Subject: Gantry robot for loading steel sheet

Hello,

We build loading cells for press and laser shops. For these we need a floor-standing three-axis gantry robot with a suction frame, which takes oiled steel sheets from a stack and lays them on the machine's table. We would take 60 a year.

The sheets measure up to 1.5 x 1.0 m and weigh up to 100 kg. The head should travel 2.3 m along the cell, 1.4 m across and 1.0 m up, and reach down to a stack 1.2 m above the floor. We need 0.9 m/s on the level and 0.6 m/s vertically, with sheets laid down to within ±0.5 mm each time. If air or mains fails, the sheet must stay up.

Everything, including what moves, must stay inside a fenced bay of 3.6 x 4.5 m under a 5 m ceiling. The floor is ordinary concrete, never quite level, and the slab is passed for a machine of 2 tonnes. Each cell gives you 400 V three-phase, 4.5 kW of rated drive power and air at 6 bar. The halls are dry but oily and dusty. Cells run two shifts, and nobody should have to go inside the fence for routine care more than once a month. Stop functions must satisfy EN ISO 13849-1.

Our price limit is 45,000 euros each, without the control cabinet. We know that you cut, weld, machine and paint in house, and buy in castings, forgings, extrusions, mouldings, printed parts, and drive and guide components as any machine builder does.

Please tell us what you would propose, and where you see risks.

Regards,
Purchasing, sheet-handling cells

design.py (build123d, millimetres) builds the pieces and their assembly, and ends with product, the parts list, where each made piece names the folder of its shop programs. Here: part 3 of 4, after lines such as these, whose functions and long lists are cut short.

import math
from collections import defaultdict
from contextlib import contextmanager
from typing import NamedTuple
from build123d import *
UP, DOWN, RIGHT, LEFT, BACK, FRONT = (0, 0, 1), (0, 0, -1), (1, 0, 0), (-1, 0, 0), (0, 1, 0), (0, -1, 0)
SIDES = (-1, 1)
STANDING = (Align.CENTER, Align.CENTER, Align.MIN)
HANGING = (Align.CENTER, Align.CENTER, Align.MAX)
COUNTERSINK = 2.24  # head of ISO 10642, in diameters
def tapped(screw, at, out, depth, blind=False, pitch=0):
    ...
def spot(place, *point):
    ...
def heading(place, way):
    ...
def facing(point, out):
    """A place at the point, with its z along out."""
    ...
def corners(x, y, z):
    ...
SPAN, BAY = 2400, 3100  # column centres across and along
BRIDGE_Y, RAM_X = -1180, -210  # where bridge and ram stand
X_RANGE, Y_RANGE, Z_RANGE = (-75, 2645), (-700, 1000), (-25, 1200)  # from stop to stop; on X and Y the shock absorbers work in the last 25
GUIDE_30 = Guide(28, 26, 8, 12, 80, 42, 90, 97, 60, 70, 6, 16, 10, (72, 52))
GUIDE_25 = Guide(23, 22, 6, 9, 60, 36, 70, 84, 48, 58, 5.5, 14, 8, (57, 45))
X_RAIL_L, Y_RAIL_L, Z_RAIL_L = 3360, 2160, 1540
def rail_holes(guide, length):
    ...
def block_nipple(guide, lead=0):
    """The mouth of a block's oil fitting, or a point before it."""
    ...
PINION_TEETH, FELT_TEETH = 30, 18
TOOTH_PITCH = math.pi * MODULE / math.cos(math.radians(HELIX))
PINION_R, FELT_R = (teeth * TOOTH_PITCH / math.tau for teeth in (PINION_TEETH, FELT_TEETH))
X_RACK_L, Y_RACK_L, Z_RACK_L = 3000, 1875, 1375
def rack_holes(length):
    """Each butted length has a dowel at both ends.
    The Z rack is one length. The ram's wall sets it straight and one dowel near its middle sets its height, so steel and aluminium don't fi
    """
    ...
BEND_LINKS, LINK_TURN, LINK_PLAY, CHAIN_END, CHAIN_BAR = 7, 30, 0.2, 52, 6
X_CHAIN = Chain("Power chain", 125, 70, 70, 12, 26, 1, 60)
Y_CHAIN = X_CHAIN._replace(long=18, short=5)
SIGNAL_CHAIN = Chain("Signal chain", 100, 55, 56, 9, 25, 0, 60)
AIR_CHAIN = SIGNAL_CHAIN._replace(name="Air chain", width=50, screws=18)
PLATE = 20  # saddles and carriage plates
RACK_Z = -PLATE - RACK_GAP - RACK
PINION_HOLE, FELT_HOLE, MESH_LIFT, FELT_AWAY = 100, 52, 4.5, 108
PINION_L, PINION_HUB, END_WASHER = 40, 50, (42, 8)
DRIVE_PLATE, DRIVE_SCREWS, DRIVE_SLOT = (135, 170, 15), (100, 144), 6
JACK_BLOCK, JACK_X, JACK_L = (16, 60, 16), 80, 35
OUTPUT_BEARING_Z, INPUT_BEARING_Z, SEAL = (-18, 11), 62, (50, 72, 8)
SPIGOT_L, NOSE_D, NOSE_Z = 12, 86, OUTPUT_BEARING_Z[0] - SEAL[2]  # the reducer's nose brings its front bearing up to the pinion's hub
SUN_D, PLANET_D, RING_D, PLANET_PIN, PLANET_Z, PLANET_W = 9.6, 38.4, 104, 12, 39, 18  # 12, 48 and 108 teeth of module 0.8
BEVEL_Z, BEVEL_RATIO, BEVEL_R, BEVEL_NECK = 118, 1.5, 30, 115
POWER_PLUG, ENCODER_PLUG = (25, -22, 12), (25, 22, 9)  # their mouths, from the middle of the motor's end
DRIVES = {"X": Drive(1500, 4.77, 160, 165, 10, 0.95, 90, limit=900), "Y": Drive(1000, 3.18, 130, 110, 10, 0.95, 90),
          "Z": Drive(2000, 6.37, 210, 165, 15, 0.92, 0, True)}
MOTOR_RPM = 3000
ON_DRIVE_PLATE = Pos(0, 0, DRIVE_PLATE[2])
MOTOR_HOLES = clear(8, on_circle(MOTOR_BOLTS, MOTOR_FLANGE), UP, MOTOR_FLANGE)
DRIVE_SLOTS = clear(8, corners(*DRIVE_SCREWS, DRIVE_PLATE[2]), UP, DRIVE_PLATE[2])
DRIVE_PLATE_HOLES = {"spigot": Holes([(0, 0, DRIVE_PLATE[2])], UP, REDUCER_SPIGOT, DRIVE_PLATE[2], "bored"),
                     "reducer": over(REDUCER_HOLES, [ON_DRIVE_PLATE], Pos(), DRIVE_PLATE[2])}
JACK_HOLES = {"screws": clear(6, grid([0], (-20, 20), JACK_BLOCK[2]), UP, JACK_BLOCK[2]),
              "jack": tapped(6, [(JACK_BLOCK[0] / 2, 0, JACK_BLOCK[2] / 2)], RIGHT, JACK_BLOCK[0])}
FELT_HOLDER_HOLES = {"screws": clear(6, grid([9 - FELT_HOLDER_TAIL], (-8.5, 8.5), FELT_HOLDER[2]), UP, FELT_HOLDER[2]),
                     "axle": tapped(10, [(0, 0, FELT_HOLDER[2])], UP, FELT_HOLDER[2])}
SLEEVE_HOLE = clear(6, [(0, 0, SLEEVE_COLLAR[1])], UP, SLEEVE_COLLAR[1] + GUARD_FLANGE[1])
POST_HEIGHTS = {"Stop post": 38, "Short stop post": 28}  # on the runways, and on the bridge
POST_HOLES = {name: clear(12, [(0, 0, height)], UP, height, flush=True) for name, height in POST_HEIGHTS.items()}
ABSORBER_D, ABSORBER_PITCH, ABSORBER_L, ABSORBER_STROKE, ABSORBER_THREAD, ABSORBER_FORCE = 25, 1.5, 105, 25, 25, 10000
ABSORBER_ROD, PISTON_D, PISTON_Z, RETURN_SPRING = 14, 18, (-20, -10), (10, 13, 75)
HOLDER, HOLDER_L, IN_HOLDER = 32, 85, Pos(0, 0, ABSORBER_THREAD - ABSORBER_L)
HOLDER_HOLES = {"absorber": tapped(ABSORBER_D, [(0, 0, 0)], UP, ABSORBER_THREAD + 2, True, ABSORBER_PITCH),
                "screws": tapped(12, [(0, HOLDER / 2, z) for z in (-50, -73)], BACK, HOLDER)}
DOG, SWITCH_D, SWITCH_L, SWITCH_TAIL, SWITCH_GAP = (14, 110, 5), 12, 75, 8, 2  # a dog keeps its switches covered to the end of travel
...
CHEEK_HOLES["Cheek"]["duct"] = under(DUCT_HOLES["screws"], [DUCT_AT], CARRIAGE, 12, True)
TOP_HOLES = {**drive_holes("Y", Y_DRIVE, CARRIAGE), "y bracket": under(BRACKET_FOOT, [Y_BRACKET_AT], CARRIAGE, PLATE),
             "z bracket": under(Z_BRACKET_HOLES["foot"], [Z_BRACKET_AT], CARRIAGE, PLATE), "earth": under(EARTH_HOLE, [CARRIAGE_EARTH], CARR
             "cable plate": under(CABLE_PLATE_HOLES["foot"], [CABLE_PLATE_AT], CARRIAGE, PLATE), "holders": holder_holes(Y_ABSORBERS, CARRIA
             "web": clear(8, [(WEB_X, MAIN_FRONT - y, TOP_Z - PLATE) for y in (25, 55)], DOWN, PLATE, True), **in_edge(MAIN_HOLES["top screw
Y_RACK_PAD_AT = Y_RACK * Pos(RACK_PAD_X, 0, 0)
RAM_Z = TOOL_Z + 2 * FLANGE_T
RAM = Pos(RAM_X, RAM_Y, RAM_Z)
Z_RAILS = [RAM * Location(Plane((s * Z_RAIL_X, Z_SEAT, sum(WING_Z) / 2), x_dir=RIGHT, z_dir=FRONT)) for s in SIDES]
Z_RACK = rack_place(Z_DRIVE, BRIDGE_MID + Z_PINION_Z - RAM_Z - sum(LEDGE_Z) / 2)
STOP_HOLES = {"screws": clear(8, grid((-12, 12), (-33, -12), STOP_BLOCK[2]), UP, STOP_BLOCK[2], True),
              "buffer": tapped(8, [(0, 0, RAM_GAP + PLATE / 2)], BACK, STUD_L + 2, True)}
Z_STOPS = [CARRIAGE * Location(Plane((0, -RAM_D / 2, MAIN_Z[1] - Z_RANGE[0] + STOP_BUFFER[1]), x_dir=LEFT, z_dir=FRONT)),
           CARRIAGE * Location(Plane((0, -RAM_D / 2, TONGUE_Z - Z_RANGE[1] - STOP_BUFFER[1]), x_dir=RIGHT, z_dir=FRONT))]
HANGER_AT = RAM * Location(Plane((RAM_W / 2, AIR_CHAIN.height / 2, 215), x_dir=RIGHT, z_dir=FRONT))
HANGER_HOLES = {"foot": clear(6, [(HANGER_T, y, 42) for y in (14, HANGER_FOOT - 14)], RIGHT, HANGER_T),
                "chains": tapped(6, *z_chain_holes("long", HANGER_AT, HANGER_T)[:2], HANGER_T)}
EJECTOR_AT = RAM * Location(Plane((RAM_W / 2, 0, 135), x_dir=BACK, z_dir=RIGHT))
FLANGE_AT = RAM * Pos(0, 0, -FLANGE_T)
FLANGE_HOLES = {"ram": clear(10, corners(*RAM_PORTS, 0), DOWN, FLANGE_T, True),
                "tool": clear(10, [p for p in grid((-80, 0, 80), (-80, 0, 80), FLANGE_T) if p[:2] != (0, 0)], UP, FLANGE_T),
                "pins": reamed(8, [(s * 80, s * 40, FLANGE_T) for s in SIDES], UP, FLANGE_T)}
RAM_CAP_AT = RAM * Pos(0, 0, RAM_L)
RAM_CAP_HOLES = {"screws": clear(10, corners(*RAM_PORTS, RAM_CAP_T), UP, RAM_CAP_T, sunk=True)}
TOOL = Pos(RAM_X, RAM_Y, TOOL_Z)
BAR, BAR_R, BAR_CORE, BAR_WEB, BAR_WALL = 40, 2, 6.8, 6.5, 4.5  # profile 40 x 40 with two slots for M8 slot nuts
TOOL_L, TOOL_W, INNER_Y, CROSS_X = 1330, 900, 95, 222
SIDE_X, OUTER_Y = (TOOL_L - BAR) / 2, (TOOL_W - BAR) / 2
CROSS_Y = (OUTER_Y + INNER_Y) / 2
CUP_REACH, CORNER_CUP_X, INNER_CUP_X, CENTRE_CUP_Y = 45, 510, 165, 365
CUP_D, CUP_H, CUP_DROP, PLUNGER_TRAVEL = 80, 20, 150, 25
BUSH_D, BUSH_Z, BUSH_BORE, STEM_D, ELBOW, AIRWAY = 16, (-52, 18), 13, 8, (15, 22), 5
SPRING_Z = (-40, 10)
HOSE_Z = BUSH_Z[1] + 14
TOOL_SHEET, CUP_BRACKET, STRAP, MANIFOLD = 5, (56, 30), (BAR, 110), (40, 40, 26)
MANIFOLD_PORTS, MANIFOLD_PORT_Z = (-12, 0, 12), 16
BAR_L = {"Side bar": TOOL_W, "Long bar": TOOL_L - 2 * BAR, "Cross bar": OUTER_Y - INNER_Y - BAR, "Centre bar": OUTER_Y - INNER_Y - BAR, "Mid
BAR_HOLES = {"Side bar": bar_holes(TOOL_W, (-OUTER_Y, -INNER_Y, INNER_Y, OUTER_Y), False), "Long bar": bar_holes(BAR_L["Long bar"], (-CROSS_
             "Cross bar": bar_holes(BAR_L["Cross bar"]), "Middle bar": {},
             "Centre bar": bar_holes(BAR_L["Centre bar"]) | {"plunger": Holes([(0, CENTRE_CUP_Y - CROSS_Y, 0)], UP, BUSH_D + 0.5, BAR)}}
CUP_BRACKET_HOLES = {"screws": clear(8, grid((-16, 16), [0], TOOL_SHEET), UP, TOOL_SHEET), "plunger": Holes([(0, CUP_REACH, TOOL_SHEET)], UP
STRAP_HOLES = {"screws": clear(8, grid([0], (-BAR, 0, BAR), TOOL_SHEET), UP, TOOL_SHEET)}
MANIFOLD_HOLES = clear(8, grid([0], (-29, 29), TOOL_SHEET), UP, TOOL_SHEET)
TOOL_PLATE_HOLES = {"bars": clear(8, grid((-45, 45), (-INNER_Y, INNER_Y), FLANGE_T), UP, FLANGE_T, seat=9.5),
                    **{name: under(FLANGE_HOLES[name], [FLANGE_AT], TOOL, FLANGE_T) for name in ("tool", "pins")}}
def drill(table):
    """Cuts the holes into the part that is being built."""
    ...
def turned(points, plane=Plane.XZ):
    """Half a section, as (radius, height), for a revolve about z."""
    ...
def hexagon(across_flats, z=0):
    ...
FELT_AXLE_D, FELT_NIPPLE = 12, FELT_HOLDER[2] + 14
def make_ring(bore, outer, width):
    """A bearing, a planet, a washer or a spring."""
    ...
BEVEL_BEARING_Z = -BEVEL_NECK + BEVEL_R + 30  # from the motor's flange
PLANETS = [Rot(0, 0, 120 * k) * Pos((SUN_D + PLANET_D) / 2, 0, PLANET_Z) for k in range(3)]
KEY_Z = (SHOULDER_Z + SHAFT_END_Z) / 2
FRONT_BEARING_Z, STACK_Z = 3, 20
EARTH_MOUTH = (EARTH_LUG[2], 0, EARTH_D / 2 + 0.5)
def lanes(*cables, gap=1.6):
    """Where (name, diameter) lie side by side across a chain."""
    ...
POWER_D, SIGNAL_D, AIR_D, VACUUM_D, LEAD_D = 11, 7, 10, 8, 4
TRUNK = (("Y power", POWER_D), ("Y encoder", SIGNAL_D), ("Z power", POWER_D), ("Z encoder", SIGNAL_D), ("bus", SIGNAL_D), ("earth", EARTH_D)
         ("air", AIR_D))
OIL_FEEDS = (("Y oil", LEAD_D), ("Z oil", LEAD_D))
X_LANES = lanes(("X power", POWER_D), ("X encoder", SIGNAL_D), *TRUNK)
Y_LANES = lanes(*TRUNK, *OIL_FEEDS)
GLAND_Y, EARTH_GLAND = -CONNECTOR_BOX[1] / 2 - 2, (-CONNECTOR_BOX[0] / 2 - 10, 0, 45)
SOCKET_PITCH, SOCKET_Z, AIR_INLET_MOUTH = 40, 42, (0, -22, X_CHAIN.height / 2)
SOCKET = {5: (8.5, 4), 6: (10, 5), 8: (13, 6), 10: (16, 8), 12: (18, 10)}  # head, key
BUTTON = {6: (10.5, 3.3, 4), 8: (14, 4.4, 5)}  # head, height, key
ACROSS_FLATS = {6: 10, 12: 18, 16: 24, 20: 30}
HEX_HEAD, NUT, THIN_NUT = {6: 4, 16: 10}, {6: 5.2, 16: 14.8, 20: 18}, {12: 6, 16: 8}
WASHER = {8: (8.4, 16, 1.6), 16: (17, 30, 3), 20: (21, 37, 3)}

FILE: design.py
def parsed(name):
    """Kind, diameter and length (or pitch) in a name such as "Cap screw M8x25"."""
    kind, _, size = name.rpartition(" ")
    d, _, length = size.lstrip("M").partition("x")
    return kind, int(d), int(length or 0)


def make_standard(name):
    kind, d, length = parsed(name)
    if kind == "Washer":
        return make_ring(*WASHER[d])
    with BuildPart() as part:
        if kind == "Dowel":
            Cylinder(d / 2, length, align=STANDING)
            chamfer(part.edges().filter_by(GeomType.CIRCLE), d / 10)
        elif kind in ("Nut", "Thin nut"):
            extrude(hexagon(ACROSS_FLATS[d]), (NUT if kind == "Nut" else THIN_NUT)[d])
            Hole(d / 2)
        else:
            Cylinder(d / 2, length, align=HANGING)
        if kind == "Bolt":
            extrude(hexagon(ACROSS_FLATS[d]), HEX_HEAD[d])
        elif kind == "Cap screw":
            Cylinder(SOCKET[d][0] / 2, d, align=STANDING)
            extrude(hexagon(SOCKET[d][1], d), -0.55 * d, mode=Mode.SUBTRACT)
        elif kind == "Button screw":
            head, height, key = BUTTON[d]
            revolve(turned([(0, 0), (head / 2, 0), (head / 2, 0.2 * height), (0.4 * head, 0.65 * height), (0.25 * head, height), (0, height)]), Axis.Z)
            extrude(hexagon(key, height), -0.7 * height, mode=Mode.SUBTRACT)
        elif kind == "Sunk screw":
            Cone(d / 2, COUNTERSINK * d / 2, (COUNTERSINK - 1) * d / 2, align=HANGING)
            extrude(hexagon(0.6 * d), -0.4 * d, mode=Mode.SUBTRACT)
    return part.part


def make_pull_dowel():
    """ISO 8735, ground to m6: a puller draws it out of a blind hole by its thread."""
    d, length = 8.015, 30
    with BuildPart() as part:
        Cylinder(d / 2, length, align=STANDING)
        chamfer(part.edges().filter_by(GeomType.CIRCLE), 0.8)
        drill([tapped(5, [(0, 0, length)], UP, 8)])
    return part.part


def make_leveller():
    with BuildPart() as part:
        Cylinder(LEVELLER_D / 2, FOOT[2], align=HANGING)
        extrude(hexagon(LEVELLER_D / 2), -10, mode=Mode.SUBTRACT)
    return part.part


def make_anchor():
    with BuildPart() as part:
        Cylinder(10, ANCHOR_L, align=HANGING)
    return part.part


# ================================================================ where each copy goes, in the order of assembly

AT, BODIES, STEPS, JOINS, JOINTS, STOPS, COUPLES, SPRINGS, AXES = defaultdict(list), defaultdict(list), [[]], [], [], [], [], [], []
FOLLOWERS, REAMED_TOGETHER = [], []


def place(body, piece, *places):
    """Gives copies of a piece their places and their body, and returns their names."""
    names = [f"{piece}-{len(AT[piece]) + k + 1}" for k in range(len(places))]
    AT[piece] += places
    BODIES[body] += names
    return names


def step(names, way, travel):
    """way: where they come from, or the list of straight moves from their place outward."""
    STEPS[-1].append({"put": names, **({"path": way} if isinstance(way, list) else {"from": way, "travel": travel})})
    return names


def put(body, piece, places, way=UP, travel=80, beside=None):
    """beside: the place of something that overhangs them, so that each first comes in from the side."""
    names = place(body, piece, *places)
    if beside is None:
        return step(names, way, travel)
    for name, at in zip(names, places):
        out = at.position - beside.position
        step([name], [tuple(Vector(way) * travel), tuple(Vector(out.X, out.Y).normalized() * 250)], 0)
    return names


@contextmanager
def group(name, way=UP, travel=200):
    """What is built aside, and then put in as one."""
    STEPS.append([])
    yield
    steps = STEPS.pop()
    STEPS[-1].append({"group": name, "steps": steps})
    step(["@" + name], way, travel)


def mouths(holes, places, shift):
    return [at * facing(Vector(p) + Vector(holes.out) * shift, holes.out) for at in places for p in holes.at]


def fasten(body, screw, holes, *places, washer=None, beside=None):
    """A screw into each of the holes of the parts at places."""
    way, lift = heading(places[0], holes.out), WASHER[holes.screw][2] if washer else 0
    if washer:
        put(body, washer, mouths(holes, places, 0), way, 20)
    return put(body, screw, mouths(holes, places, lift - holes.seat), way, parsed(screw)[2] + holes.seat + 5, beside)


def nuts(body, nut, holes, at, beside=None, washer=None):
    """A nut behind each of the holes."""
    way, lift = tuple(-v for v in heading(at, holes.out)), WASHER[holes.screw][2] if washer else 0
    behind = lambda depth: [mouth * Rot(180, 0, 0) for mouth in mouths(holes, [at], -depth)]
    if washer:
        put(body, washer, behind(holes.depth), way, 35, beside)
    return put(body, nut, behind(holes.depth + lift), way, 35, beside)


def dowel(body, pin, holes, at, host, sunk=0, reamed_with=None):
    """Dowels, driven into the host with retaining compound. They are m6 in H7, a light drive fit: they locate, and the screws carry.

    reamed_with: the piece that is aligned and screwed to the host while the holes are reamed through both.
    """
    length, pair = parsed(pin)[2], [host.rpartition("-")[0], reamed_with]
    JOINS.extend([name, host, "press"] for name in put(body, pin, mouths(holes, [at], -length - sunk), heading(at, holes.out), length + sunk + 5))
    if reamed_with and pair not in REAMED_TOGETHER:
        REAMED_TOGETHER.append(pair)


def weld(names, *hosts):
    """MIG fillet welds."""
    JOINS.extend([name, host, "weld"] for name in names for host in hosts)
    return names


def slide(axis, on, moves, at, way, travel, low, high):
    """low, high: the pairs that meet at each end."""
    JOINTS.append({"name": axis, "type": "slide", "on": on, "moves": moves, "at": spot(at, 0, 0, 0), "axis": way, "range": travel})
    STOPS.extend({"joint": axis, "at": end, "between": pair} for end, pairs in zip(travel, (low, high)) for pair in pairs)


def stop_posts(body, piece, screw, places):
    posts = put(body, piece, places)
    fasten(body, screw, POST_HOLES[piece], *places)
    return posts


def absorbers(body, places, posts, holes, plate):
    """Holders under a plate, each with its shock absorber. Returns the pairs that meet at the ends of travel."""
    pairs = []
    for at, post in zip(places, posts):
        name, way = f"absorber {len(AT['Absorber rod']) + 1}", heading(at, UP)
        with group(name, DOWN, 40):
            put(body, "Absorber holder", [at * IN_HOLDER])
            barrel, rod = place(body, "Absorber body", at), place(name, "Absorber rod", at)
            spring = place(body, "Absorber spring", at * Pos(0, 0, PISTON_Z[0] - RETURN_SPRING[2]))
            step(barrel + rod + spring, way, 40)
            put(body, "Absorber nut", [at * IN_HOLDER], way, ABSORBER_L + 5)
        slide(name, body, name, at, way, (-ABSORBER_STROKE, 0), [rod + barrel], [rod + barrel])
        SPRINGS.append({"copy": spring[0], "from": [body, spot(at, 0, 0, PISTON_Z[0] - RETURN_SPRING[2])], "to": [name, spot(at, 0, 0, PISTON_Z[0])]})
        FOLLOWERS.append({"joint": name, "between": rod + [post], "toward": 1})
        pairs.append(barrel + [post])
    fasten(body, "Cap screw M12x30", holes["holders"], plate)
    return pairs


def dogs(body, places):
    put(body, "Dog", places, heading(places[0], UP), 20)
    fasten(body, "Sunk screw M5x12", DOG_HOLES, *places)


def switches(body, holes, at, reach):
    """reach: from the holes' mouths to the face that carries the dogs. Returns where the leads leave."""
    places, way = mouths(holes, [at], DOG[2] + SWITCH_GAP - reach), heading(at, holes.out)
    put(body, "Proximity switch", places, way, reach + 5)
    put(body, "Thin nut M12x1", mouths(holes, [at], 0), way, SWITCH_L)
    return [Vector(spot(switch, 0, 0, SWITCH_L + SWITCH_TAIL)) for switch in places]


def box(body, piece, size, at, screw="Cap screw M6x16"):
    put(body, piece, [at], heading(at, UP), 40)
    fasten(body, screw, lug_holes(size), at)


def rack(body, piece, length, at, host, screw, pin):
    """A rack is set parallel to its rail and screwed down; then its dowel holes, which come undersize, are reamed with the host's."""
    holes = rack_holes(length)
    name, = put(body, piece, [at], heading(at, UP), 40)
    fasten(body, screw, holes["screws"], at)
    dowel(body, pin, holes["pins"], at, host)
    return name


def in_mesh(at, rack_at, radius):
    """A gear's place on its axis, turned so that a tooth stands in one of the rack's gaps."""
    along = (at.inverse() * rack_at).position.Y
    return at * Rot(0, 0, -math.degrees((along - round(along / TOOTH_PITCH) * TOOTH_PITCH) / radius))


def into_mesh(at):
    """A gear's way out: back from the rack, and up through the slide's plate."""
    return [tuple(reach * v for v in heading(at, way)) for way, reach in ((RIGHT, MESH_LIFT), (UP, 120))]


def spins(name, body, at):
    JOINTS.append({"name": name, "type": "hinge", "on": body, "moves": name, "at": spot(at, 0, 0, 0), "axis": heading(at, UP)})


def felt_pinion(axis, body, at, rack_at):
    """It wears, so it goes in on its holder through the slide's plate."""
    axle, name = at * DRIVES[axis].felt, f"{axis} felt pinion"
    with group(name, into_mesh(at)):
        put(body, "Felt holder", [axle], heading(at, UP))
        felt = place(name, "Felt pinion", in_mesh(axle, rack_at, FELT_R) * Pos(0, 0, RACK_Z))
        step(place(body, "Felt axle", axle) + felt, heading(at, DOWN), 50)
    fasten(body, "Cap screw M6x20", FELT_HOLDER_HOLES["screws"], axle)
    spins(name, body, axle)
    COUPLES.append({"follows": name, "drive": axis, "ratio": math.degrees(1 / FELT_R), "between": [felt[0], f"{axis} rack-1"]})


def drive_unit(axis, body, at, rack_at):
    """Reducer, plate and pinion go in as one and are jacked into mesh; the motor follows. Returns the motor's place."""
    drive, out = DRIVES[axis], heading(at, UP)
    flange, output = at * ON_DRIVE_PLATE, in_mesh(at, rack_at, PINION_R)
    shaft, inlet = output * ON_DRIVE_PLATE, at * ON_DRIVE_PLATE * drive.input
    motor, pinion_body, rotor_body = inlet * Rot(0, 0, drive.motor_turn), f"{axis} pinion", f"{axis} rotor"
    sun_body = f"{axis} sun" if drive.lifts else rotor_body
    felt_pinion(axis, body, at, rack_at)
    with group(f"{axis} reducer", into_mesh(at)):
        planets = place(pinion_body, f"{axis} planet", *[shaft * planet for planet in PLANETS])  # they also spin on their pins
        sun = place(sun_body, f"{axis} sun", flange)
        bevel = place(rotor_body, f"{axis} bevel pinion", inlet) if drive.lifts else []
        step(place(body, f"{axis} reducer housing", flange) + place(body, f"{axis} ring gear", flange * Pos(0, 0, PLANET_Z - 1))
             + place(body, f"{axis} output bearing", *[flange * Pos(0, 0, z) for z in OUTPUT_BEARING_Z])
             + place(body, f"{axis} output seal", flange * Pos(0, 0, NOSE_Z))
             + place(body, f"{axis} input bearing", flange * Pos(0, 0, INPUT_BEARING_Z), *[inlet * Pos(0, 0, BEVEL_BEARING_Z)] * drive.lifts)
             + place(pinion_body, f"{axis} carrier", shaft) + planets + sun + bevel, out, 100)
        back = heading(at, DOWN)
        put(body, "Drive plate", [at], back, 90)
        fasten(body, "Cap screw M8x20", DRIVE_PLATE_HOLES["reducer"], at)
        put(pinion_body, "Key", [shaft * Pos(0, 0, KEY_Z)], heading(output, RIGHT), 12)
        pinion, = put(pinion_body, "Pinion", [output * Pos(0, 0, RACK_Z)], back, 50)
        washer = output * Pos(0, 0, RACK_Z) * Rot(180, 0, 0)
        put(pinion_body, "End washer", [washer], back, 20)
        put(pinion_body, "Sunk screw M12x30", [washer * Pos(0, 0, END_WASHER[1])], back, 40)
    fasten(body, "Cap screw M8x30", DRIVE_SLOTS, at, washer="Washer M8")
    jack, jack_way = at * Pos(JACK_X, 0, 0), heading(at, RIGHT)
    with group(f"{axis} jack", out, 40):
        put(body, "Jack block", [jack], out)
        put(body, "Nut M6", mouths(JACK_HOLES["jack"], [jack], 0), jack_way, 20)
        put(body, "Bolt M6x35", mouths(JACK_HOLES["jack"], [jack], JACK_L + DRIVE_PLATE[0] / 2 - JACK_X - JACK_BLOCK[0] / 2), jack_way, 40)
    fasten(body, "Cap screw M6x25", JACK_HOLES["screws"], jack)
    stator, rotor = place(body, f"{axis} stator", motor * Pos(0, 0, STACK_Z)), place(rotor_body, f"{axis} rotor", inlet)
    step(place(body, f"{axis} motor housing", motor) + stator + rotor + place(body, f"{axis} front bearing", motor * Pos(0, 0, FRONT_BEARING_Z))
         + place(body, f"{axis} rear bearing", motor * Pos(0, 0, drive.stack_end)) + place(body, f"{axis} encoder", motor * Pos(0, 0, drive.motor_l - 8))
         + (place(body, f"{axis} brake", motor * Pos(0, 0, drive.stack_end + 16)) if drive.lifts else []), heading(motor, UP), 70)
    fasten(body, "Cap screw M8x25", MOTOR_HOLES, motor)

    per_mm, planetary = math.degrees(1 / PINION_R), 2 + 2 * PLANET_D / SUN_D
    spins(pinion_body, body, at)
    spins(rotor_body, body, motor)
    COUPLES.append({"follows": pinion_body, "drive": axis, "ratio": per_mm, "between": [pinion, f"{axis} rack-1"]})
    COUPLES.append({"follows": sun_body, "drive": pinion_body, "ratio": planetary, "between": [sun[0], planets[0]], "unit": True})
    if drive.lifts:
        spins(sun_body, body, flange)
        COUPLES.append({"follows": rotor_body, "drive": sun_body, "ratio": BEVEL_RATIO, "between": [bevel[0], sun[0]], "unit": True})
    force = drive.torque * drive.ratio * drive.efficiency / PINION_R * 1000
    AXES.append({"joint": axis, "by": stator + rotor, "rated": int(force), "peak": int(3 * force),
                 "speed": min(drive.limit, round(MOTOR_RPM / 60 / drive.ratio * PINION_TEETH * TOOTH_PITCH)), "brake": drive.lifts})
    return motor


# Columns: they stand loose on their pads and levelling screws until the bridge is on
COLUMNS, ON_FLOOR, CAPS = [Pos(x, y, 0) for x, y, _ in corners(SPAN, BAY, 0)], [], []
for number, column in enumerate(COLUMNS, 1):
    ON_FLOOR += put("frame", "Floor pad", [column * Pos(*p) * Rot(0, 0, turn) for p, turn in zip(corners(*ANCHORS, 0), (180, 90, 270, 0))])
    with group(f"column {number}"):
        foot, = put("frame", "Foot plate", [column * ON_PADS])
        tube, = weld(put("frame", "Column tube", [column * Pos(0, 0, FOOT_TOP)]), foot)
        cap, = weld(put("frame", "Cap plate", [column * Pos(0, 0, COLUMN_H - CAP[2])]), tube)
        for size, turns in (("Short", (0, 180)), ("Long", (90, 270))):
            for turn in turns:
                face = column * Rot(0, 0, turn)
                weld(put("frame", f"{size} foot gusset", [face * Pos(COLUMN / 2, 0, FOOT_TOP) * Rot(90, 0, 0)], heading(face, RIGHT), 180), tube, foot)
                weld(put("frame", f"{size} cap gusset", [face * Pos(COLUMN / 2, 0, COLUMN_H - CAP[2]) * Rot(-90, 0, 0)], heading(face, RIGHT), 180), tube, cap)
    put("frame", "Levelling screw", mouths(FOOT_HOLES["levellers"], [column * ON_PADS], 0), beside=column)
    CAPS.append(cap)

# Runways with their rails
for side, (name, runway) in enumerate((("Idle", IDLE_RUNWAY), ("Driven", DRIVEN_RUNWAY))):
    seats = [column * Pos(0, 0, COLUMN_H) for column in COLUMNS[2 * side:2 * side + 2]]
    with group(f"{name.lower()} runway"):
        tube, = put("frame", f"{name} runway tube", [runway])
        for s in SIDES:
            weld(put("frame", "Runway end cap", [runway * Pos(0, s * RUNWAY_TUBE_L / 2, RUNWAY_H / 2) * Rot(-90 * s, 0, 0)], (0, s, 0)), tube)
        weld(put("frame", "Seat plate", seats, DOWN), tube)
        for at in X_RAIL_PADS[side]:
            weld(put("frame", "X rail pad", [at]), tube)
        weld(put("frame", "Stop pad", X_POSTS[side]), tube)
        if side:
            weld(put("frame", "X rack pad", [X_RACK * Pos(RACK_PAD_X, 0, 0)]), tube)
    for seat, cap in zip(seats, CAPS[2 * side:]):
        dowel("frame", "Dowel 12x36", SEAT_HOLES["pins"], seat, cap, 5)
        fasten("frame", "Bolt M16x80", SEAT_HOLES["bolts"], seat, washer="Washer M16")
        nuts("frame", "Nut M16", CAP_HOLES["bolts"], seat * ON_CAP.inverse(), seat, "Washer M16")
put("frame", "X rail", X_RAILS)
fasten("frame", "Cap screw M8x25", rail_holes(GUIDE_30, X_RAIL_L), *X_RAILS)
rack("frame", "X rack", X_RACK_L, X_RACK, "X rack pad-1", "Cap screw M6x25", "Dowel 6x32")
dogs("frame", X_DOGS)
for piece, at, holes in (("X shelf", X_SHELF_AT, X_SHELF_HOLES), ("Rear shelf", REAR_SHELF_AT, REAR_SHELF_HOLES)):
    put("frame", piece, [at], RIGHT, 220)
    fasten("frame", "Button screw M6x12", holes["wall"], at)

# Saddles and bridge. Each saddle is reamed with its foot on the bench, and gets its dowels there, so that no pressing force passes the guide blocks' balls
put("bridge", "Guide block 30", X_BLOCKS[0] + X_BLOCKS[1], FRONT, 720)
X_MEETS = []
for side, (name, saddle, holes) in enumerate((("Idle", IDLE_SADDLE, IDLE_SADDLE_HOLES), ("Driven", DRIVEN_SADDLE, DRIVEN_SADDLE_HOLES))):
    posts = stop_posts("frame", "Stop post", "Cap screw M12x40", X_POSTS[side])
    with group(f"{name.lower()} saddle"):
        plate, = put("bridge", f"{name} saddle", [saddle])
        dowel("bridge", "Dowel 8x32", holes["pins"], saddle, plate, -SADDLE_PIN_PROUD, f"{name} foot")
        X_MEETS.append(absorbers("bridge", X_ABSORBERS[side], posts, holes, saddle))
fasten("bridge", "Cap screw M10x25", IDLE_SADDLE_HOLES["blocks"], IDLE_SADDLE)
fasten("bridge", "Cap screw M10x25", DRIVEN_SADDLE_HOLES["blocks"], DRIVEN_SADDLE)
BRIDGE_ENDS = [BRIDGE * Location(Plane((s * BRIDGE_TUBE_L / 2, 0, 0), x_dir=(0, s, 0), z_dir=(s, 0, 0))) for s in SIDES]
with group("bridge"):
    tube, = put("bridge", "Bridge tube", [BRIDGE])
    for end in BRIDGE_ENDS:
        weld(put("bridge", "End frame", [end], heading(end, UP)), tube)
    feet = weld(put("bridge", "Idle foot", [IDLE_FOOT], DOWN) + put("bridge", "Driven foot", [DRIVEN_FOOT], DOWN), tube)
    for x, s in RIBS:
        face = BRIDGE * Location(Plane((x, s * BRIDGE_W / 2, -BRIDGE_H / 2), x_dir=(-s, 0, 0), z_dir=(0, s, 0)))
        doubler, = weld(put("bridge", "Doubler", [face], (0, s, 0), 130), tube)
        weld(put("bridge", "Rib", [face * Pos(0, 0, DOUBLER[2]) * Rot(0, -90, 0)], (0, s, 0), 130), doubler, feet[x > 0])
    for at in Y_RAIL_PADS:
        weld(put("bridge", "Y rail pad", [at], BACK), tube)
    weld(put("bridge", "Y rack pad", [Y_RACK_PAD_AT]) + put("bridge", "Stop pad", Y_POSTS), tube)
for holes, foot in ((IDLE_FOOT_HOLES, IDLE_FOOT), (DRIVEN_FOOT_HOLES, DRIVEN_FOOT)):
    fasten("bridge", "Cap screw M10x35", holes["screws"], foot)
# The frame is levelled and shimmed, and shifted until the bridge runs freely from end to end. Then the anchors' holes are drilled through the feet.
for column in COLUMNS:
    ON_FLOOR += put("frame", "Anchor", mouths(FOOT_HOLES["anchors"], [column * ON_PADS], ANCHOR_L - FOOT_TOP), beside=column)
    for piece, lift in (("Washer M20", 0), ("Nut M20", WASHER[20][2])):
        put("frame", piece, mouths(FOOT_HOLES["anchors"], [column * ON_PADS], lift), beside=column)
for end in BRIDGE_ENDS:
    cover = end * Pos(0, 0, END_FRAME_T)
    put("bridge", "End cover", [cover], heading(end, UP))
    fasten("bridge", "Button screw M6x12", END_COVER_HOLES["screws"], cover)
put("bridge", "Y rail", Y_RAILS, BACK)
fasten("bridge", "Cap screw M6x20", rail_holes(GUIDE_25, Y_RAIL_L), *Y_RAILS)
rack("bridge", "Y rack", Y_RACK_L, Y_RACK, "Y rack pad-1", "Cap screw M6x25", "Dowel 6x32")
dogs("bridge", Y_DOGS)
put("bridge", "Y shelf", [Y_SHELF_AT], FRONT)

fasten("bridge", "Button screw M6x12", Y_SHELF_HOLES["wall"], Y_SHELF_AT)
box("bridge", "IO box", IO_BOX, BRIDGE_BOX_AT)
box("bridge", "Oil distributor", DISTRIBUTOR, DISTRIBUTORS["X"])
X_SWITCHES = switches("bridge", DRIVEN_SADDLE_HOLES["switches"], DRIVEN_SADDLE, X_SWITCH_REACH)
X_MOTOR = drive_unit("X", "bridge", X_DRIVE, X_RACK)
put("bridge", "Pinion guard", [X_DRIVE], RIGHT, 120)
put("bridge", "Guard sleeve", GUARD_SLEEVES, DOWN, 20)
fasten("bridge", "Button screw M6x16", SLEEVE_HOLE, *GUARD_SLEEVES)

# Carriage
for blocks, s in ((Y_BLOCKS[0::2], -1), (Y_BLOCKS[1::2], 1)):
    put("carriage", "Guide block 25", blocks, [(Y_RAIL_X + (Y_RAIL_L + GUIDE_25.block_l) / 2 + 2 - RAM_X - s * Y_BLOCK_X, 0, 0), (0, 150, 0)])
box("bridge", "Oil pump", PUMP, PUMP_AT)
posts = stop_posts("bridge", "Short stop post", "Cap screw M12x30", Y_POSTS)
with group("main plate", BACK, 100):
    put("carriage", "Main plate", [CARRIAGE], FRONT)
    put("carriage", "Guide block 25", Z_BLOCKS, BACK)
    fasten("carriage", "Cap screw M8x20", MAIN_HOLES["z blocks"], CARRIAGE)
fasten("carriage", "Cap screw M8x20", MAIN_HOLES["y blocks"], CARRIAGE)
with group("top plate", UP, 250):
    put("carriage", "Top plate", [CARRIAGE])
    put("carriage", "Web", [WEB_AT])
    fasten("carriage", "Cap screw M8x25", TOP_HOLES["web"], CARRIAGE)
    Y_MEETS = absorbers("carriage", Y_ABSORBERS, posts, TOP_HOLES, CARRIAGE)
fasten("carriage", "Cap screw M8x25", MAIN_HOLES["top screws"], CARRIAGE)
fasten("carriage", "Cap screw M8x25", MAIN_HOLES["web"], CARRIAGE)
dowel("carriage", "Pull dowel 8x30", MAIN_HOLES["top pins"], CARRIAGE, "Top plate-1", reamed_with="Main plate")
for axis in "YZ":
    box("carriage", "Oil distributor", DISTRIBUTOR, DISTRIBUTORS[axis])
Y_SWITCHES = switches("carriage", MAIN_HOLES["switches"], CARRIAGE, Y_SWITCH_REACH)
for piece, side in CHEEKS.items():
    put("carriage", piece, [CARRIAGE], (side, 0, 0))
    fasten("carriage", "Cap screw M8x25", CHEEK_HOLES[piece]["screws"], CARRIAGE)
    dowel("carriage", "Pull dowel 8x30", CHEEK_HOLES[piece]["pins"], CARRIAGE, "Main plate-1", reamed_with=piece)
Y_MOTOR = drive_unit("Y", "carriage", Y_DRIVE, Y_RACK)

# Ram: it is fed down through its blocks, and propped until its stops are on
with group("ram", UP, RAM_L):
    put("ram", "Ram", [RAM])
    put("ram", "Z rail", Z_RAILS, FRONT)
    fasten("ram", "Cap screw M6x25", rail_holes(GUIDE_25, Z_RAIL_L), *Z_RAILS)
    rack("ram", "Z rack", Z_RACK_L, Z_RACK, "Ram-1", "Cap screw M6x30", "Dowel 6x36")
    dogs("ram", Z_DOGS)
    put("ram", "Ram cap", [RAM_CAP_AT])
    fasten("ram", "Sunk screw M10x30", RAM_CAP_HOLES["screws"], RAM_CAP_AT)
put("ram", "Ram flange", [FLANGE_AT], DOWN)
fasten("ram", "Cap screw M10x30", FLANGE_HOLES["ram"], FLANGE_AT)
put("carriage", "Rear plate", [CARRIAGE], BACK)
fasten("carriage", "Cap screw M8x25", REAR_HOLES["screws"], CARRIAGE)
for piece, side in CHEEKS.items():
    dowel("carriage", "Pull dowel 8x30", rear_joint(side)["pins"], CARRIAGE, f"{piece}-1", reamed_with="Rear plate")
box("carriage", "IO box", IO_BOX, CARRIAGE_BOX_AT)
Z_SWITCHES = switches("carriage", REAR_HOLES["switches"], CARRIAGE, Z_SWITCH_REACH)
Z_MOTOR = drive_unit("Z", "carriage", Z_DRIVE, Z_RACK)

# Suction frame. Each cup: its bracket's place (none if it goes through a bar), its own place, and the way its elbow looks
HALVES = [TOOL * Rot(0, 0, turn) for turn in (180, 0)]
CUPS = [cup for half in HALVES for cup in (
    *((half * Pos(s * CORNER_CUP_X, OUTER_Y, 0) * Rot(0, 0, 180), half * Pos(s * CORNER_CUP_X, OUTER_Y - CUP_REACH, 0) * Rot(0, 0, 90 + 90 * s)) for s in SIDES),
    *((half * Pos(s * INNER_CUP_X, INNER_Y, 0), half * Pos(s * INNER_CUP_X, INNER_Y + CUP_REACH, 0) * Rot(0, 0, -90)) for s in SIDES),
    (half * Pos(SIDE_X, 0, 0) * Rot(0, 0, 90), half * Pos(SIDE_X - CUP_REACH, 0, 0) * Rot(0, 0, 180)), (None, half * Pos(0, CENTRE_CUP_Y, 0) * Rot(0, 0, -90)))]
CUP_BRACKETS = [bracket for bracket, _ in CUPS if bracket]
STRAPS = [TOOL * Pos(*p) for p in corners(2 * CROSS_X, 2 * INNER_Y, 0)]
MANIFOLDS = [half * Pos(CROSS_X, 0, 0) for half in HALVES]
SLOT_SCREWS = [mouth.position for holes, places in ((CUP_BRACKET_HOLES["screws"], CUP_BRACKETS), (STRAP_HOLES["screws"], STRAPS), (MANIFOLD_HOLES, MANIFOLDS),
                                                    (TOOL_PLATE_HOLES["bars"], [TOOL])) for mouth in mouths(holes, places, -holes.depth)]


def bar(name, at, way):
    """A bar, with the slot nuts that it needs slid in from its end."""
    spots = [(at.inverse() * Pos(p)).position for p in SLOT_SCREWS]
    places = [at * Pos(0, p.Y, 0) for p in spots if abs(p.X) < 1 and abs(p.Y) < BAR_L[name] / 2]
    if not places:
        return put("ram", name, [at], way)
    with group(f"{name.lower()} {len(AT[name]) + 1}", way, 80):
        names = put("ram", name, [at])
        put("ram", "Slot nut", places, heading(at, BACK), BAR_L[name])
    return names


with group("suction frame", DOWN, 100):
    for k, half in enumerate(HALVES):
        with group(f"frame half {k + 1}", heading(half, BACK), 100):
            for x in (-CROSS_X, 0, CROSS_X):
                bar("Cross bar" if x else "Centre bar", half * Pos(x, CROSS_Y, 0), UP)
            for y, s in ((OUTER_Y, 1), (INNER_Y, -1)):
                long_bar = half * Pos(0, y, 0) * Rot(0, 0, 90 * s)
                bar("Long bar", long_bar, heading(long_bar, RIGHT))
                fasten("ram", "Cap screw M8x25", BAR_HOLES["Long bar"]["joints"], long_bar)
        if not k:
            for manifold in MANIFOLDS:
                bar("Middle bar", manifold, UP)
    for half in HALVES:
        side_bar = half * Pos(SIDE_X, 0, 0)
        name, = bar("Side bar", side_bar, heading(half, RIGHT))
        fasten("ram", "Cap screw M8x25", BAR_HOLES["Side bar"]["joints"], side_bar)
        for s in SIDES:
            end = side_bar * Pos(0, s * TOOL_W / 2, -BAR / 2) * Rot(-90 * s, 0, 0)
            JOINS.append([*put("ram", "Bar cap", [end], heading(end, UP), 20), name, "press"])
    for piece, holes, places in (("Strap", STRAP_HOLES["screws"], STRAPS), ("Manifold", MANIFOLD_HOLES, MANIFOLDS), ("Cup bracket", CUP_BRACKET_HOLES["screws"], CUP_BRACKETS)):
        put("ram", piece, places)
        fasten("ram", "Button screw M8x16", holes, *places)
    put("ram", "Tool plate", [TOOL])
    fasten("ram", "Cap screw M8x16", TOOL_PLATE_HOLES["bars"], TOOL)
    for number, (bracket, cup) in enumerate(CUPS, 1):
        body, top, bottom = f"plunger {number}", *((TOOL_SHEET, 0) if bracket else (0, -BAR))
        with group(body, UP, 170):
            bush, stem = place("ram", "Plunger bush", cup), place(body, "Plunger stem", cup)
            spring = place("ram", "Plunger spring", cup * Pos(0, 0, SPRING_Z[0]))
            step(bush + stem + spring, UP, 50)
            put("ram", "Thin nut M16x1", [cup * Pos(0, 0, top)], DOWN, 170)
        put("ram", "Thin nut M16x1", [cup * Pos(0, 0, bottom - THIN_NUT[16])], DOWN, 170)
        put(body, "Flow valve", [cup * Pos(0, 0, CUP_H - CUP_DROP)], DOWN, 20)
        put(body, "Suction cup", [cup * Pos(0, 0, -CUP_DROP)], DOWN, 20)
        slide(body, "ram", body, cup, UP, (0, PLUNGER_TRAVEL), [stem + bush], [stem + bush])
        SPRINGS.append({"copy": spring[0], "from": [body, spot(cup, 0, 0, SPRING_Z[0])], "to": ["ram", spot(cup, 0, 0, SPRING_Z[1])]})
dowel("ram", "Dowel 8x28", FLANGE_HOLES["pins"], FLANGE_AT, "Tool plate-1", reamed_with="Ram flange")  # they were reamed as a pair on the bench
fasten("ram", "Cap screw M10x25", FLANGE_HOLES["tool"], FLANGE_AT, beside=RAM)
for k, stop in enumerate(Z_STOPS, 1):
    with group(f"ram stop {k}", FRONT, 60):
        put("ram", "Stop block", [stop], FRONT)
        put("ram", "Stop buffer", mouths(STOP_HOLES["buffer"], [stop], 0), heading(stop, BACK), 20)
    fasten("ram", "Cap screw M8x40", STOP_HOLES["screws"], stop)
box("ram", "Ejector", EJECTOR, EJECTOR_AT)

# Chains, beginning with the farthest axis
for body, piece, at, holes, way in (("ram", "Chain hanger", HANGER_AT, HANGER_HOLES, RIGHT), ("carriage", "Z chain bracket", Z_BRACKET_AT, Z_BRACKET_HOLES, UP),
                                    ("carriage", "Y chain bracket", Y_BRACKET_AT, Y_BRACKET_HOLES, UP), ("bridge", "X chain bracket", X_BRACKET_AT, X_BRACKET_HOLES, UP)):
    put(body, piece, [at], way)
    fasten(body, "Cap screw M6x16", holes["foot"], at)
put("carriage", "Cable duct", [DUCT_AT])
fasten("carriage", "Button screw M6x12", DUCT_HOLES["screws"], DUCT_AT)
for body, at in EARTH_LUGS:
    put(body, "Earth lug", [at], heading(at, UP), 20)
    fasten(body, "Button screw M6x12", EARTH_HOLE, at)
# Each chain: its place, its axis, and the bodies at its long and its short end.
CHAINS = {"air": (AIR_CHAIN, Z_CHAINS[0], "Z", "ram", "carriage"), "signal": (SIGNAL_CHAIN, Z_CHAINS[1], "Z", "ram", "carriage"),
          "Y": (Y_CHAIN, Y_CHAIN_AT, "Y", "bridge", "carriage"), "X": (X_CHAIN, X_CHAIN_AT, "X", "frame", "bridge")}
TRAVEL, LINKS, HINGES, LOOPS = {"X": X_RANGE, "Y": Y_RANGE, "Z": Z_RANGE}, defaultdict(list), {}, {}
for name, (chain, at, axis, long_end, short_end) in CHAINS.items():
    turns, hinge = chain.turns(), heading(at, BACK)
    pins = [spot(at, x, 0, z) for x, z in chain.pins(turns)]
    first = next(k for k, turn in enumerate(chain.turns(TRAVEL[axis][1])) if turn)  # links that the bend never reaches have no hinge
    parts, body = place(long_end, f"{chain.name} inner end", at * chain.end("long")) + place(short_end, f"{chain.name} outer end", at * chain.end("short")), long_end
    for k, (pin, turn) in enumerate(zip(pins[:-1], turns)):
        link = Pos(pin) * Location((0, 0, 0), at.orientation) * Rot(0, sum(turns[:k + 1]), 0) * Pos(-chain.pitch / 2, 0, 0)
        if k >= first:
            parent, body = body, f"{axis} link {k + 1}"
            if body not in HINGES:
                JOINTS.append({"name": body, "type": "hinge", "on": parent, "moves": body, "at": pin, "axis": hinge, "limp": True,
                               "range": [round(end - turn, 8) for end in (0, LINK_TURN)]})
            HINGES[body] = axis, k
        if k >= first - 1:
            LINKS[name].append((body, link))
        parts += place(body, f"{chain.name} {('outer', 'inner')[k % 2]} link", link)
    LOOPS.setdefault(axis, {"between": [body, short_end], "at": pins[-1], "axis": hinge})
    step(parts, *(([(0, 0, 20), (0, -200, 0)], 0) if name == "Y" else (heading(at, LEFT), (chain.long + 4) * chain.pitch)))
    fasten(long_end, "Button screw M6x12" if axis == "Z" else "Button screw M6x16", chain.holes("long"), at)
    fasten(short_end, "Button screw M6x16", chain.holes("short"), at)
put("carriage", "Cable plate", [CABLE_PLATE_AT], UP, 200)
fasten("carriage", "Cap screw M6x16", CABLE_PLATE_HOLES["foot"], CABLE_PLATE_AT)
box("frame", "Connector box", CONNECTOR_BOX, CONNECTOR_BOX_AT)
put("frame", "Air inlet", [AIR_INLET_AT])
put("frame", "Thin nut M16x1", [AIR_INLET_AT * Pos(0, 0, -SHELF_T - THIN_NUT[16])], DOWN, 30)
for body, holes, at in (("frame", X_SHELF_HOLES["chain"], X_SHELF_AT), ("frame", REAR_SHELF_HOLES["box"], REAR_SHELF_AT), ("bridge", Y_SHELF_HOLES["chain"], Y_SHELF_AT),
                        ("bridge", X_BRACKET_HOLES["chain"], X_BRACKET_AT), ("carriage", Y_BRACKET_HOLES["chain"], Y_BRACKET_AT),
                        ("carriage", Z_BRACKET_HOLES["chains"], Z_BRACKET_AT)):
    nuts(body, "Nut M6", holes, at)

slide("X", "frame", "bridge", BRIDGE, BACK, X_RANGE, *zip(*X_MEETS))
slide("Y", "bridge", "carriage", CARRIAGE, RIGHT, Y_RANGE, Y_MEETS[:1], Y_MEETS[1:])
slide("Z", "carriage", "ram", CARRIAGE, UP, Z_RANGE, [["Stop buffer-1", "Main plate-1"]], [["Stop buffer-2", "Main plate-1"]])
JOINTS.sort(key=lambda joint: joint["name"] not in DRIVES)


def leg(start, end, seconds):
    """The chains roll with their axes."""
    count, steps = round(seconds / SHOW_STEP), []
    for k in range(1, count + 1):
        move = {joint: round(start[joint] + (end[joint] - start[joint]) * math.sin(k / count * math.pi / 2) ** 2, 2) for joint in end}
        turns = {axis: [turn - rest for turn, rest in zip(chain.turns(move[axis]), chain.turns())] for chain, _, axis, *_ in CHAINS.values()}
        steps.append({"move": move | {joint: round(turns[axis][pin], 8) for joint, (axis, pin) in HINGES.items()}, "seconds": SHOW_STEP, "steady": True})
    return steps


def pose(x, y, z, pressed=0):
    return {"X": x, "Y": y, "Z": z, **{f"plunger {k + 1}": pressed for k in range(len(CUPS))}}


CYCLE = [(pose(0, 0, 0), 0), (pose(1400, 560, 650), 2.5), (pose(1400, 560, 400), 1.2), (pose(1400, 560, 390, 10), 0.3), (pose(1400, 560, 400), 0.3),
         (pose(1400, 560, 520), 0.8), (pose(0, 0, 120), 2.5), (pose(0, 0, 0), 0.8)]
SHOW_STEP = 0.1
SHOW = [move for (start, _), (end, seconds) in zip(CYCLE, CYCLE[1:]) for move in leg(start, end, seconds)]

# They are tied to the chains' combs, the cable plate and the duct, and elsewhere to tie mounts on the plates that they follow; ties and mounts are left out

CABLES = []


def lay(d, finish, *runs):
    """A cable from corner to corner. Each run is a body and its corners; a corner with a radius is a pair."""
    marks = [(body, *(corner if isinstance(corner, list) else (corner, 3.3 * d))) for body, *run in runs for corner in run]
    points = [Vector(point) for _, point, _ in marks]
    ways = [(b - a).normalized() for a, b in zip(points, points[1:])]
    through = [(marks[0][0], points[0], ways[0])]
    for (body, _, radius), point, before, after in zip(marks[1:], points[1:], ways, ways[1:]):
        reach = radius * math.tan(math.radians(before.get_angle(after)) / 2)
        bend = [(body, point - before * reach, before), (body, point + after * reach, after)] if reach > 1 else [(body, point, (before + after).normalized())]
        through += [mark for mark in bend if (mark[1] - through[-1][1]).length > 1]
    through.append((marks[-1][0], points[-1], ways[-1]))
    CABLES.append({"d": d, "finish": finish, "through": [[body, [round(v, 1) for v in point], [round(v, 3) for v in way]] for body, point, way in through]})


def through_chain(name, lane=0):
    """The runs along a chain, link by link, from the end of its long run to the end of its short one."""
    chain, at, _, long_end, short_end = CHAINS[name]
    return [(long_end, spot(at * chain.end("long"), 10, lane, 0)), *((body, [spot(link, 0, lane, 0), 0]) for body, link in LINKS[name]),
            (short_end, spot(at * chain.end("short"), 10, lane, 0))]


def on_carriage(*points):
    return [spot(CARRIAGE, *p) for p in points]


def plug(motor, axis, which):
    """A point before a motor's plug, and the plug's mouth."""
    x, y, z = which
    return [spot(motor, x + reach, y, DRIVES[axis].motor_l + z) for reach in (62, 0)]


def port(at, point, lead=30):
    return [spot(at, point[0], point[1], point[2] + reach) for reach in (lead, 0)]


X_EXIT_Z, Y_ENTRY_Z = X_CHAIN_AT.position.Z + X_CHAIN.radius, Y_CHAIN_AT.position.Z - Y_CHAIN.radius
Y_EXIT_Z = Y_CHAIN_AT.position.Z + Y_CHAIN.radius - BRIDGE_MID
BLACK, GREY, OIL = "black rubber", "#8d8d8a plastic", "#b8a66a plastic"
DIAMETERS = dict(TRUNK + OIL_FEEDS)
ON_PLATE = lanes(*((name, DIAMETERS[name]) for name in ("earth", "Y oil", "Z oil", "Y encoder", "Y power", "bus", "Z encoder", "Z power")))  # from the bottom up
IN_DUCT = {"Z power": (6.5, 12), "Z encoder": (-6, 10), "bus": (-6, 18)}  # across, and above the cheek


def from_base(name, y):
    """From the connector box or the air inlet through the X chain, to the corner on the bridge."""
    start = spot(AIR_INLET_AT, *AIR_INLET_MOUTH) if name == "air" else spot(CONNECTOR_BOX_AT, X_LANES[name], GLAND_Y, X_CHAIN.height / 2)
    return [("frame", start), *through_chain("X", -X_LANES[name]), ("bridge", (X_CHAIN_X + X_LANES[name], y, X_EXIT_Z))]


def on_plate(name, x):
    return x, CABLE_PLATE_Y - BRACKET_T - DIAMETERS[name] / 2 - 0.3, Y_EXIT_Z + ON_PLATE[name]


def to_carriage(name, y=None, z=None):
    """Through the Y chain, and round the turn on the carriage, ending toward the left: along the cable plate, or at y and z."""
    lane = Y_LANES[name]
    turn = 398 - lane / 3
    return [("bridge", (1085, Y_CHAIN_Y + lane, Y_ENTRY_Z)), *through_chain("Y", lane),
            ("carriage", *on_carriage((turn, Y_CHAIN_Y + lane - RAM_Y, Y_EXIT_Z), on_plate(name, turn) if y is None else (turn, y, z)))]


def trunk(name, *end):
    y = -1322 + Y_LANES[name] / 2
    return [*from_base(name, y), ("bridge", (1215, y, X_EXIT_Z)), *to_carriage(name, *end)]


def through_duct(name):
    """From the cable plate up to the duct, and out at its rear end."""
    x, z = GAP_X + IN_DUCT[name][0], CHEEK_Z[1] + IN_DUCT[name][1]
    return on_carriage(on_plate(name, 265), (x, DUCT_Y[0] - 55, z), (x, DUCT_Y[1] + 25, z))


for name, d, which in (("power", POWER_D, POWER_PLUG), ("encoder", SIGNAL_D, ENCODER_PLUG)):
    before, mouth = plug(X_MOTOR, "X", which)
    lay(d, BLACK, *from_base(f"X {name}", -1345), ("bridge", (before[0], -1345, X_EXIT_Z + 30), (before[0], before[1], X_EXIT_Z + 110), before, mouth))
    before, mouth = plug(Y_MOTOR, "Y", which)
    lay(d, BLACK, *trunk(f"Y {name}"), ("carriage", *on_carriage(on_plate(f"Y {name}", 95)), (before[0], before[1], before[2] - 95), before, mouth))
    before, mouth = plug(Z_MOTOR, "Z", which)
    *way, out = through_duct(f"Z {name}")
    lay(d, BLACK, *trunk(f"Z {name}"), ("carriage", *way, out, (out[0], before[1], before[2]), mouth))
for name, x, outlet, z in (("air", Z_CHAIN_X[0], "air", TOP_Z + 8), ("tool", Z_CHAIN_X[1], "signal", TOP_Z + 18)):
    mouth = spot(EJECTOR_AT, *EJECTOR_PORTS[outlet])
    lay(DIAMETERS[name], BLACK, *trunk(name, Z_LEG_Y, z), ("carriage", spot(CARRIAGE, x, Z_LEG_Y, z)), *reversed(through_chain(outlet)),
        ("ram", (RAM_X + x, RAM_Y, RAM_Z + 250), (RAM_X + Z_CHAIN_X[0], mouth[1], mouth[2]), mouth))

# Protective earth: from the connector box to the runway, and through the chains to bridge and carriage
runway_lug, bridge_in, bridge_out, carriage_lug = ([spot(at, EARTH_MOUTH[0] + lead, *EARTH_MOUTH[1:]) for lead in (22, 0)] for _, at in EARTH_LUGS)
gland = spot(CONNECTOR_BOX_AT, *EARTH_GLAND)
lay(EARTH_D, BLACK, ("frame", gland, (runway_lug[0][0] + 4, gland[1], gland[2]), runway_lug[1]))
lay(EARTH_D, BLACK, *from_base("earth", bridge_in[0][1]), ("bridge", *bridge_in))

lay(EARTH_D, BLACK, ("bridge", bridge_out[1], (1180, *bridge_out[0][1:]), (1180, Y_CHAIN_Y + Y_LANES["earth"], Y_ENTRY_Z)), *to_carriage("earth"),
    ("carriage", *on_carriage(on_plate("earth", 170)), *carriage_lug))

# The bus: connector box, the bridge's box, the carriage's box. Switches and pump plug into these boxes.
REAR_LANE_Y, REAR_LANE_Z, BEHIND_BOX_Y = REAR_FRONT + PLATE / 2, REAR_TOP + 4, RAM_Y + 175  # along the rear plate's top edge, and behind the carriage's box
bus_in, bus_out, pump_port, *x_ports = (port(BRIDGE_BOX_AT, IO_PORTS[k]) for k in (3, 0, 7, 4, 5, 6))
lay(SIGNAL_D, BLACK, *from_base("bus", -1300), ("bridge", (1290, -1300, X_EXIT_Z + 20), (1250, bus_in[0][1], bus_in[0][2]), *bus_in))
bus_end, *ports_of_carriage = (port(CARRIAGE_BOX_AT, IO_PORTS[k]) for k in (7, 4, 0, 1, 2, 3, 6))
lay(SIGNAL_D, BLACK, ("bridge", *bus_out[::-1], (bus_out[0][0], bus_out[0][1], Y_ENTRY_Z + 45)), *to_carriage("bus"),
    ("carriage", *through_duct("bus"), *on_carriage((MAIN_HALF, DUCT_Y[1] + 25, 270), (MAIN_HALF - 20, REAR_LANE_Y + 8, REAR_LANE_Z), (0, REAR_LANE_Y + 8, REAR_LANE_Z)),
     (bus_end[0][0], BEHIND_BOX_Y, BRIDGE_MID + REAR_LANE_Z + 10), (bus_end[0][0], BEHIND_BOX_Y, bus_end[0][2]), bus_end[1]))
UNDER_X, BEHIND_Y, BEFORE_Y = 1092, BRIDGE_Y + 188, BRIDGE_Y - 112  # leads pass under the bridge, between the Y shelf and the driven foot, clear of the Z chains
for k, (tail, (before, mouth)) in enumerate(zip(X_SWITCHES, x_ports)):
    y = BRIDGE_Y - 180 - 5 * k  # before the cables that cross from chain to chain
    lay(LEAD_D, BLACK, ("bridge", tail, tail + Vector(0, 0, 25), (tail.X, y, X_EXIT_Z - 15), (tail.X, y, before[2]), (before[0], y, before[2]), mouth))
for tail, (before, mouth) in zip(Y_SWITCHES + Z_SWITCHES, ports_of_carriage):
    lay(LEAD_D, BLACK, ("carriage", tail, (tail.X, BEHIND_BOX_Y, tail.Z), (before[0], BEHIND_BOX_Y, before[2]), mouth))


def from_pump(k):
    """From one of the pump's ports, under the bridge to its front."""
    return [*port(PUMP_AT, PUMP_PORTS[k], 20)[::-1], *((UNDER_X, y, BRIDGE_MID - BRIDGE_H / 2 - (k + 1) * (LEAD_D + 0.5)) for y in (BEHIND_Y, BEFORE_Y))]


def felt_nipple(axis, at):
    return port(at * DRIVES[axis].felt, (0, 0, FELT_NIPPLE), 22)


def to_block(guide, block):
    return [spot(block, *block_nipple(guide, lead)) for lead in (18, 0)]


def outlets(axis, lead):
    """Each port of a distributor, and a point before it."""
    return [port(DISTRIBUTORS[axis], p, lead)[::-1] for p in DISTRIBUTOR_PORTS]


before, mouth = pump_port
lay(LEAD_D, BLACK, ("bridge", *from_pump(0), (UNDER_X, BEFORE_Y, BRIDGE_MID - 25), (before[0], before[1], BRIDGE_MID - 10), before, mouth))

# Oil: the pump feeds a distributor for each axis, and this the four guide blocks and the felt pinion
LOW_Z, HIGH_Z = to_block(GUIDE_30, X_BLOCKS[0][0])[0][2], BRIDGE_MID - BRIDGE_H / 2 - LEAD_D / 2 - 0.5  # under the saddles, and along the bridge's underside
felt, front_idle, front, rear_idle, rear, inlet = outlets("X", BRIDGE_MID - BRIDGE_H / 2 - DISTRIBUTOR_PORTS[0][2] - LOW_Z)
lay(LEAD_D, OIL, ("bridge", *from_pump(3)[:2], (UNDER_X - 15, BEHIND_Y, LOW_Z), *inlet[::-1]))
for outlet, block in zip((front, rear), X_BLOCKS[1]):
    lay(LEAD_D, OIL, ("bridge", *outlet, *to_block(GUIDE_30, block)))
for outlet, block in zip((front_idle, rear_idle), X_BLOCKS[0]):
    along = ((970, LOW_Z), (900, HIGH_Z), (-930, HIGH_Z), (-1000, LOW_Z), (-1060, LOW_Z))
    lay(LEAD_D, OIL, ("bridge", *outlet, *((x, outlet[0][1], z) for x, z in along), *to_block(GUIDE_30, block)))
before, mouth = felt_nipple("X", X_DRIVE)
lay(LEAD_D, OIL, ("bridge", *felt, (UNDER_X, BEFORE_Y - 30, LOW_Z), (UNDER_X, BEFORE_Y - 80, SADDLE_Z + PLATE + 6), (1170, before[1] + 20, SADDLE_Z + PLATE + 6),
                  (1210, before[1], before[2]), before, mouth))
y_outlets, z_outlets = (outlets(axis, MAIN_FRONT - DISTRIBUTOR_PORTS[0][2] - Y_OIL_AT[1]) for axis in "YZ")
for k, (name, (mouth, before)) in enumerate((("Y oil", y_outlets[-1]), ("Z oil", z_outlets[-1])), 1):
    lay(LEAD_D, OIL, ("bridge", *from_pump(k), (UNDER_X, BEFORE_Y, Y_ENTRY_Z + 30), (1132, BEFORE_Y, Y_ENTRY_Z + 30), (1132, Y_CHAIN_Y + Y_LANES[name], Y_ENTRY_Z)),
        *to_carriage(name), ("carriage", *on_carriage(on_plate(name, 55)), (before[0], before[1] - 30, before[2]), mouth))
for outlet, k in zip(y_outlets, (2, 0, 1, 3)):  # down through the top plate, and on between rails and main plate
    (x, y, _), (before, mouth) = outlet[1], to_block(GUIDE_25, Y_BLOCKS[k])
    lay(LEAD_D, OIL, ("carriage", *outlet, (x, y, BRIDGE_MID + TOP_Z - PLATE - 10), (x, before[1], BRIDGE_MID + BRIDGE_H / 2), (x, before[1], before[2]), mouth))
before, mouth = felt_nipple("Y", Y_DRIVE)
lay(LEAD_D, OIL, ("carriage", *y_outlets[4], (before[0], before[1] + 40, before[2]), before, mouth))
for outlet, block, s in zip(z_outlets[1:], Z_BLOCKS, SIDES * 2):  # back through the main plate
    (x, y, _), mouth = to_block(GUIDE_25, block)
    z = BRIDGE_MID + Z_OIL_Z + s * (LEAD_D / 2 + 0.5)
    lay(LEAD_D, OIL, ("carriage", *outlet, (x, outlet[1][1], z), (x, y, z), mouth))
(before, mouth), x, y = felt_nipple("Z", Z_DRIVE), -Z_RAIL_X - LEAD_D - 0.5, MAIN_BACK + 7  # round the ram, along main plate, left cheek and rear plate
lay(LEAD_D, OIL, ("carriage", *z_outlets[0], *on_carriage((x, Y_OIL_AT[1], Z_OIL_Z), (x, y, Z_OIL_Z), (3 - MAIN_HALF, y, Z_OIL_Z), (3 - MAIN_HALF, REAR_LANE_Y, REAR_LANE_Z),
                                                           (30, REAR_LANE_Y, REAR_LANE_Z)), (before[0], before[1], BRIDGE_MID + REAR_LANE_Z + 10), before, mouth))

# Vacuum: from the ejector to both manifolds, and from these to each cup
left, right = (port(manifold, (0, 0, MANIFOLD[2]), 55) for manifold in MANIFOLDS)
outlet = Vector(spot(EJECTOR_AT, *EJECTOR_PORTS["right"]))
lay(AIR_D, GREY, ("ram", outlet, outlet + Vector(60, 0, 0), *right))
outlet = Vector(spot(EJECTOR_AT, *EJECTOR_PORTS["left"]))
lay(AIR_D, GREY, ("ram", outlet, outlet + Vector(0, 50, 0), outlet + Vector(-150, 50, -10), *left))
for k, half in enumerate(HALVES):
    wall, z, low = MANIFOLD[0] / 2, MANIFOLD_PORT_Z, VACUUM_D / 2 + 6
    outer, inner = CROSS_X + wall + 30, CROSS_X - wall - 37
    routes = [(1, 0, 4, [(CROSS_X + 120, 0, z)]),
              (-1, 0, 5, [(inner - 35, 0, z), (inner - 35, 70, HOSE_Z), (inner - 35, 200, HOSE_Z), (0, CROSS_Y, HOSE_Z)])]
    for s in SIDES:  # the cups to the front belong to the other half
        y, other = s * (OUTER_Y - CUP_REACH), 0 if s > 0 else 6
        routes += [(1, s * MANIFOLD_PORTS[2], other + (s > 0), [(outer, s * MANIFOLD_PORTS[2], z), (outer, y * 0.6, low), (outer, y, low), (310, y, low), [(400, y, 85), 70], (455, y, HOSE_Z)]),
                   (-1, s * MANIFOLD_PORTS[2], other + 2 + (s > 0), [(inner, s * MANIFOLD_PORTS[2], z), (inner, s * 85, HOSE_Z)])]
    for side, y, index, way in routes:
        number = (6 * k + index) % len(CUPS)
        lay(VACUUM_D, GREY, ("ram", spot(half, CROSS_X + side * wall, y, z), *([spot(half, *p[0]), p[1]] if isinstance(p, list) else spot(half, *p) for p in way)),
            (f"plunger {number + 1}", spot(CUPS[number][1], ELBOW[1], 0, HOSE_Z)))

# ================================================================ what each piece is

PAINT, BLACKED, COATED, STEEL, ALUMINIUM = "#c2c3c4 paint", "blackened steel", "black paint", "mild steel S235", "aluminium 6061-T6"
MADE = {(STEEL, PAINT): ["Foot plate", "Column tube", "Cap plate", *GUSSETS, "Seat plate", "Idle runway tube", "Driven runway tube", "Runway end cap", "X rail pad", "X rack pad",
                         "Stop pad", "Idle saddle", "Bridge tube", "Idle foot", "Driven foot", "Rib", "Doubler", "End frame", "End cover", "Y rail pad", "Y rack pad", "Y shelf",
                         "Rear shelf"],
        (STEEL, BLACKED): ["Driven saddle", "Main plate", "Top plate", "Web", *CHEEKS, "Rear plate", "Drive plate", "Jack block", "Felt holder", *POST_HEIGHTS, "End washer",
                           "Absorber holder"],
        (STEEL, COATED): ["X shelf", "X chain bracket", "Y chain bracket", "Z chain bracket", "Chain hanger", "Cable plate", "Cable duct"],
        (STEEL, "zinc steel"): ["Floor pad", "Dog", "Stop block", "Ram flange", "Tool plate", "Cup bracket", "Strap"],
        (ALUMINIUM, "aluminium"): ["Ram cap"], ("aluminium 6063-T6", "aluminium"): ["Ram", *BAR_L], ("PA12", "black plastic"): ["Pinion guard"]}
FINE_THREADS = {"Driven saddle": DRIVEN_SADDLE_HOLES["switches"], "Main plate": MAIN_HOLES["switches"], "Rear plate": REAR_HOLES["switches"],
                "Absorber holder": HOLDER_HOLES["absorber"]}


def threads(*tables):
    return [{"male": False, "d": holes.d, "pitch": holes.pitch, "from": list(p), "to": list(Vector(p) - Vector(holes.out) * holes.depth)} for holes in tables for p in holes.at]


def made(piece, material, finish):
    planned = {"threads": threads(FINE_THREADS[piece])} if piece in FINE_THREADS else {}
    return {"folder": piece.lower().replace(" ", "_"), "material": material, "finish": finish, **planned}


def stud(d, pitch, low, high):
    return [{"male": True, "d": d, "pitch": pitch, "from": [0, 0, high], "to": [0, 0, low]}]


def bought(name, material, finish, grams=None, thread=None):
    return {"bought": name, "material": material, "finish": finish, **({"grams": grams} if grams else {}), **({"threads": thread} if thread else {})}
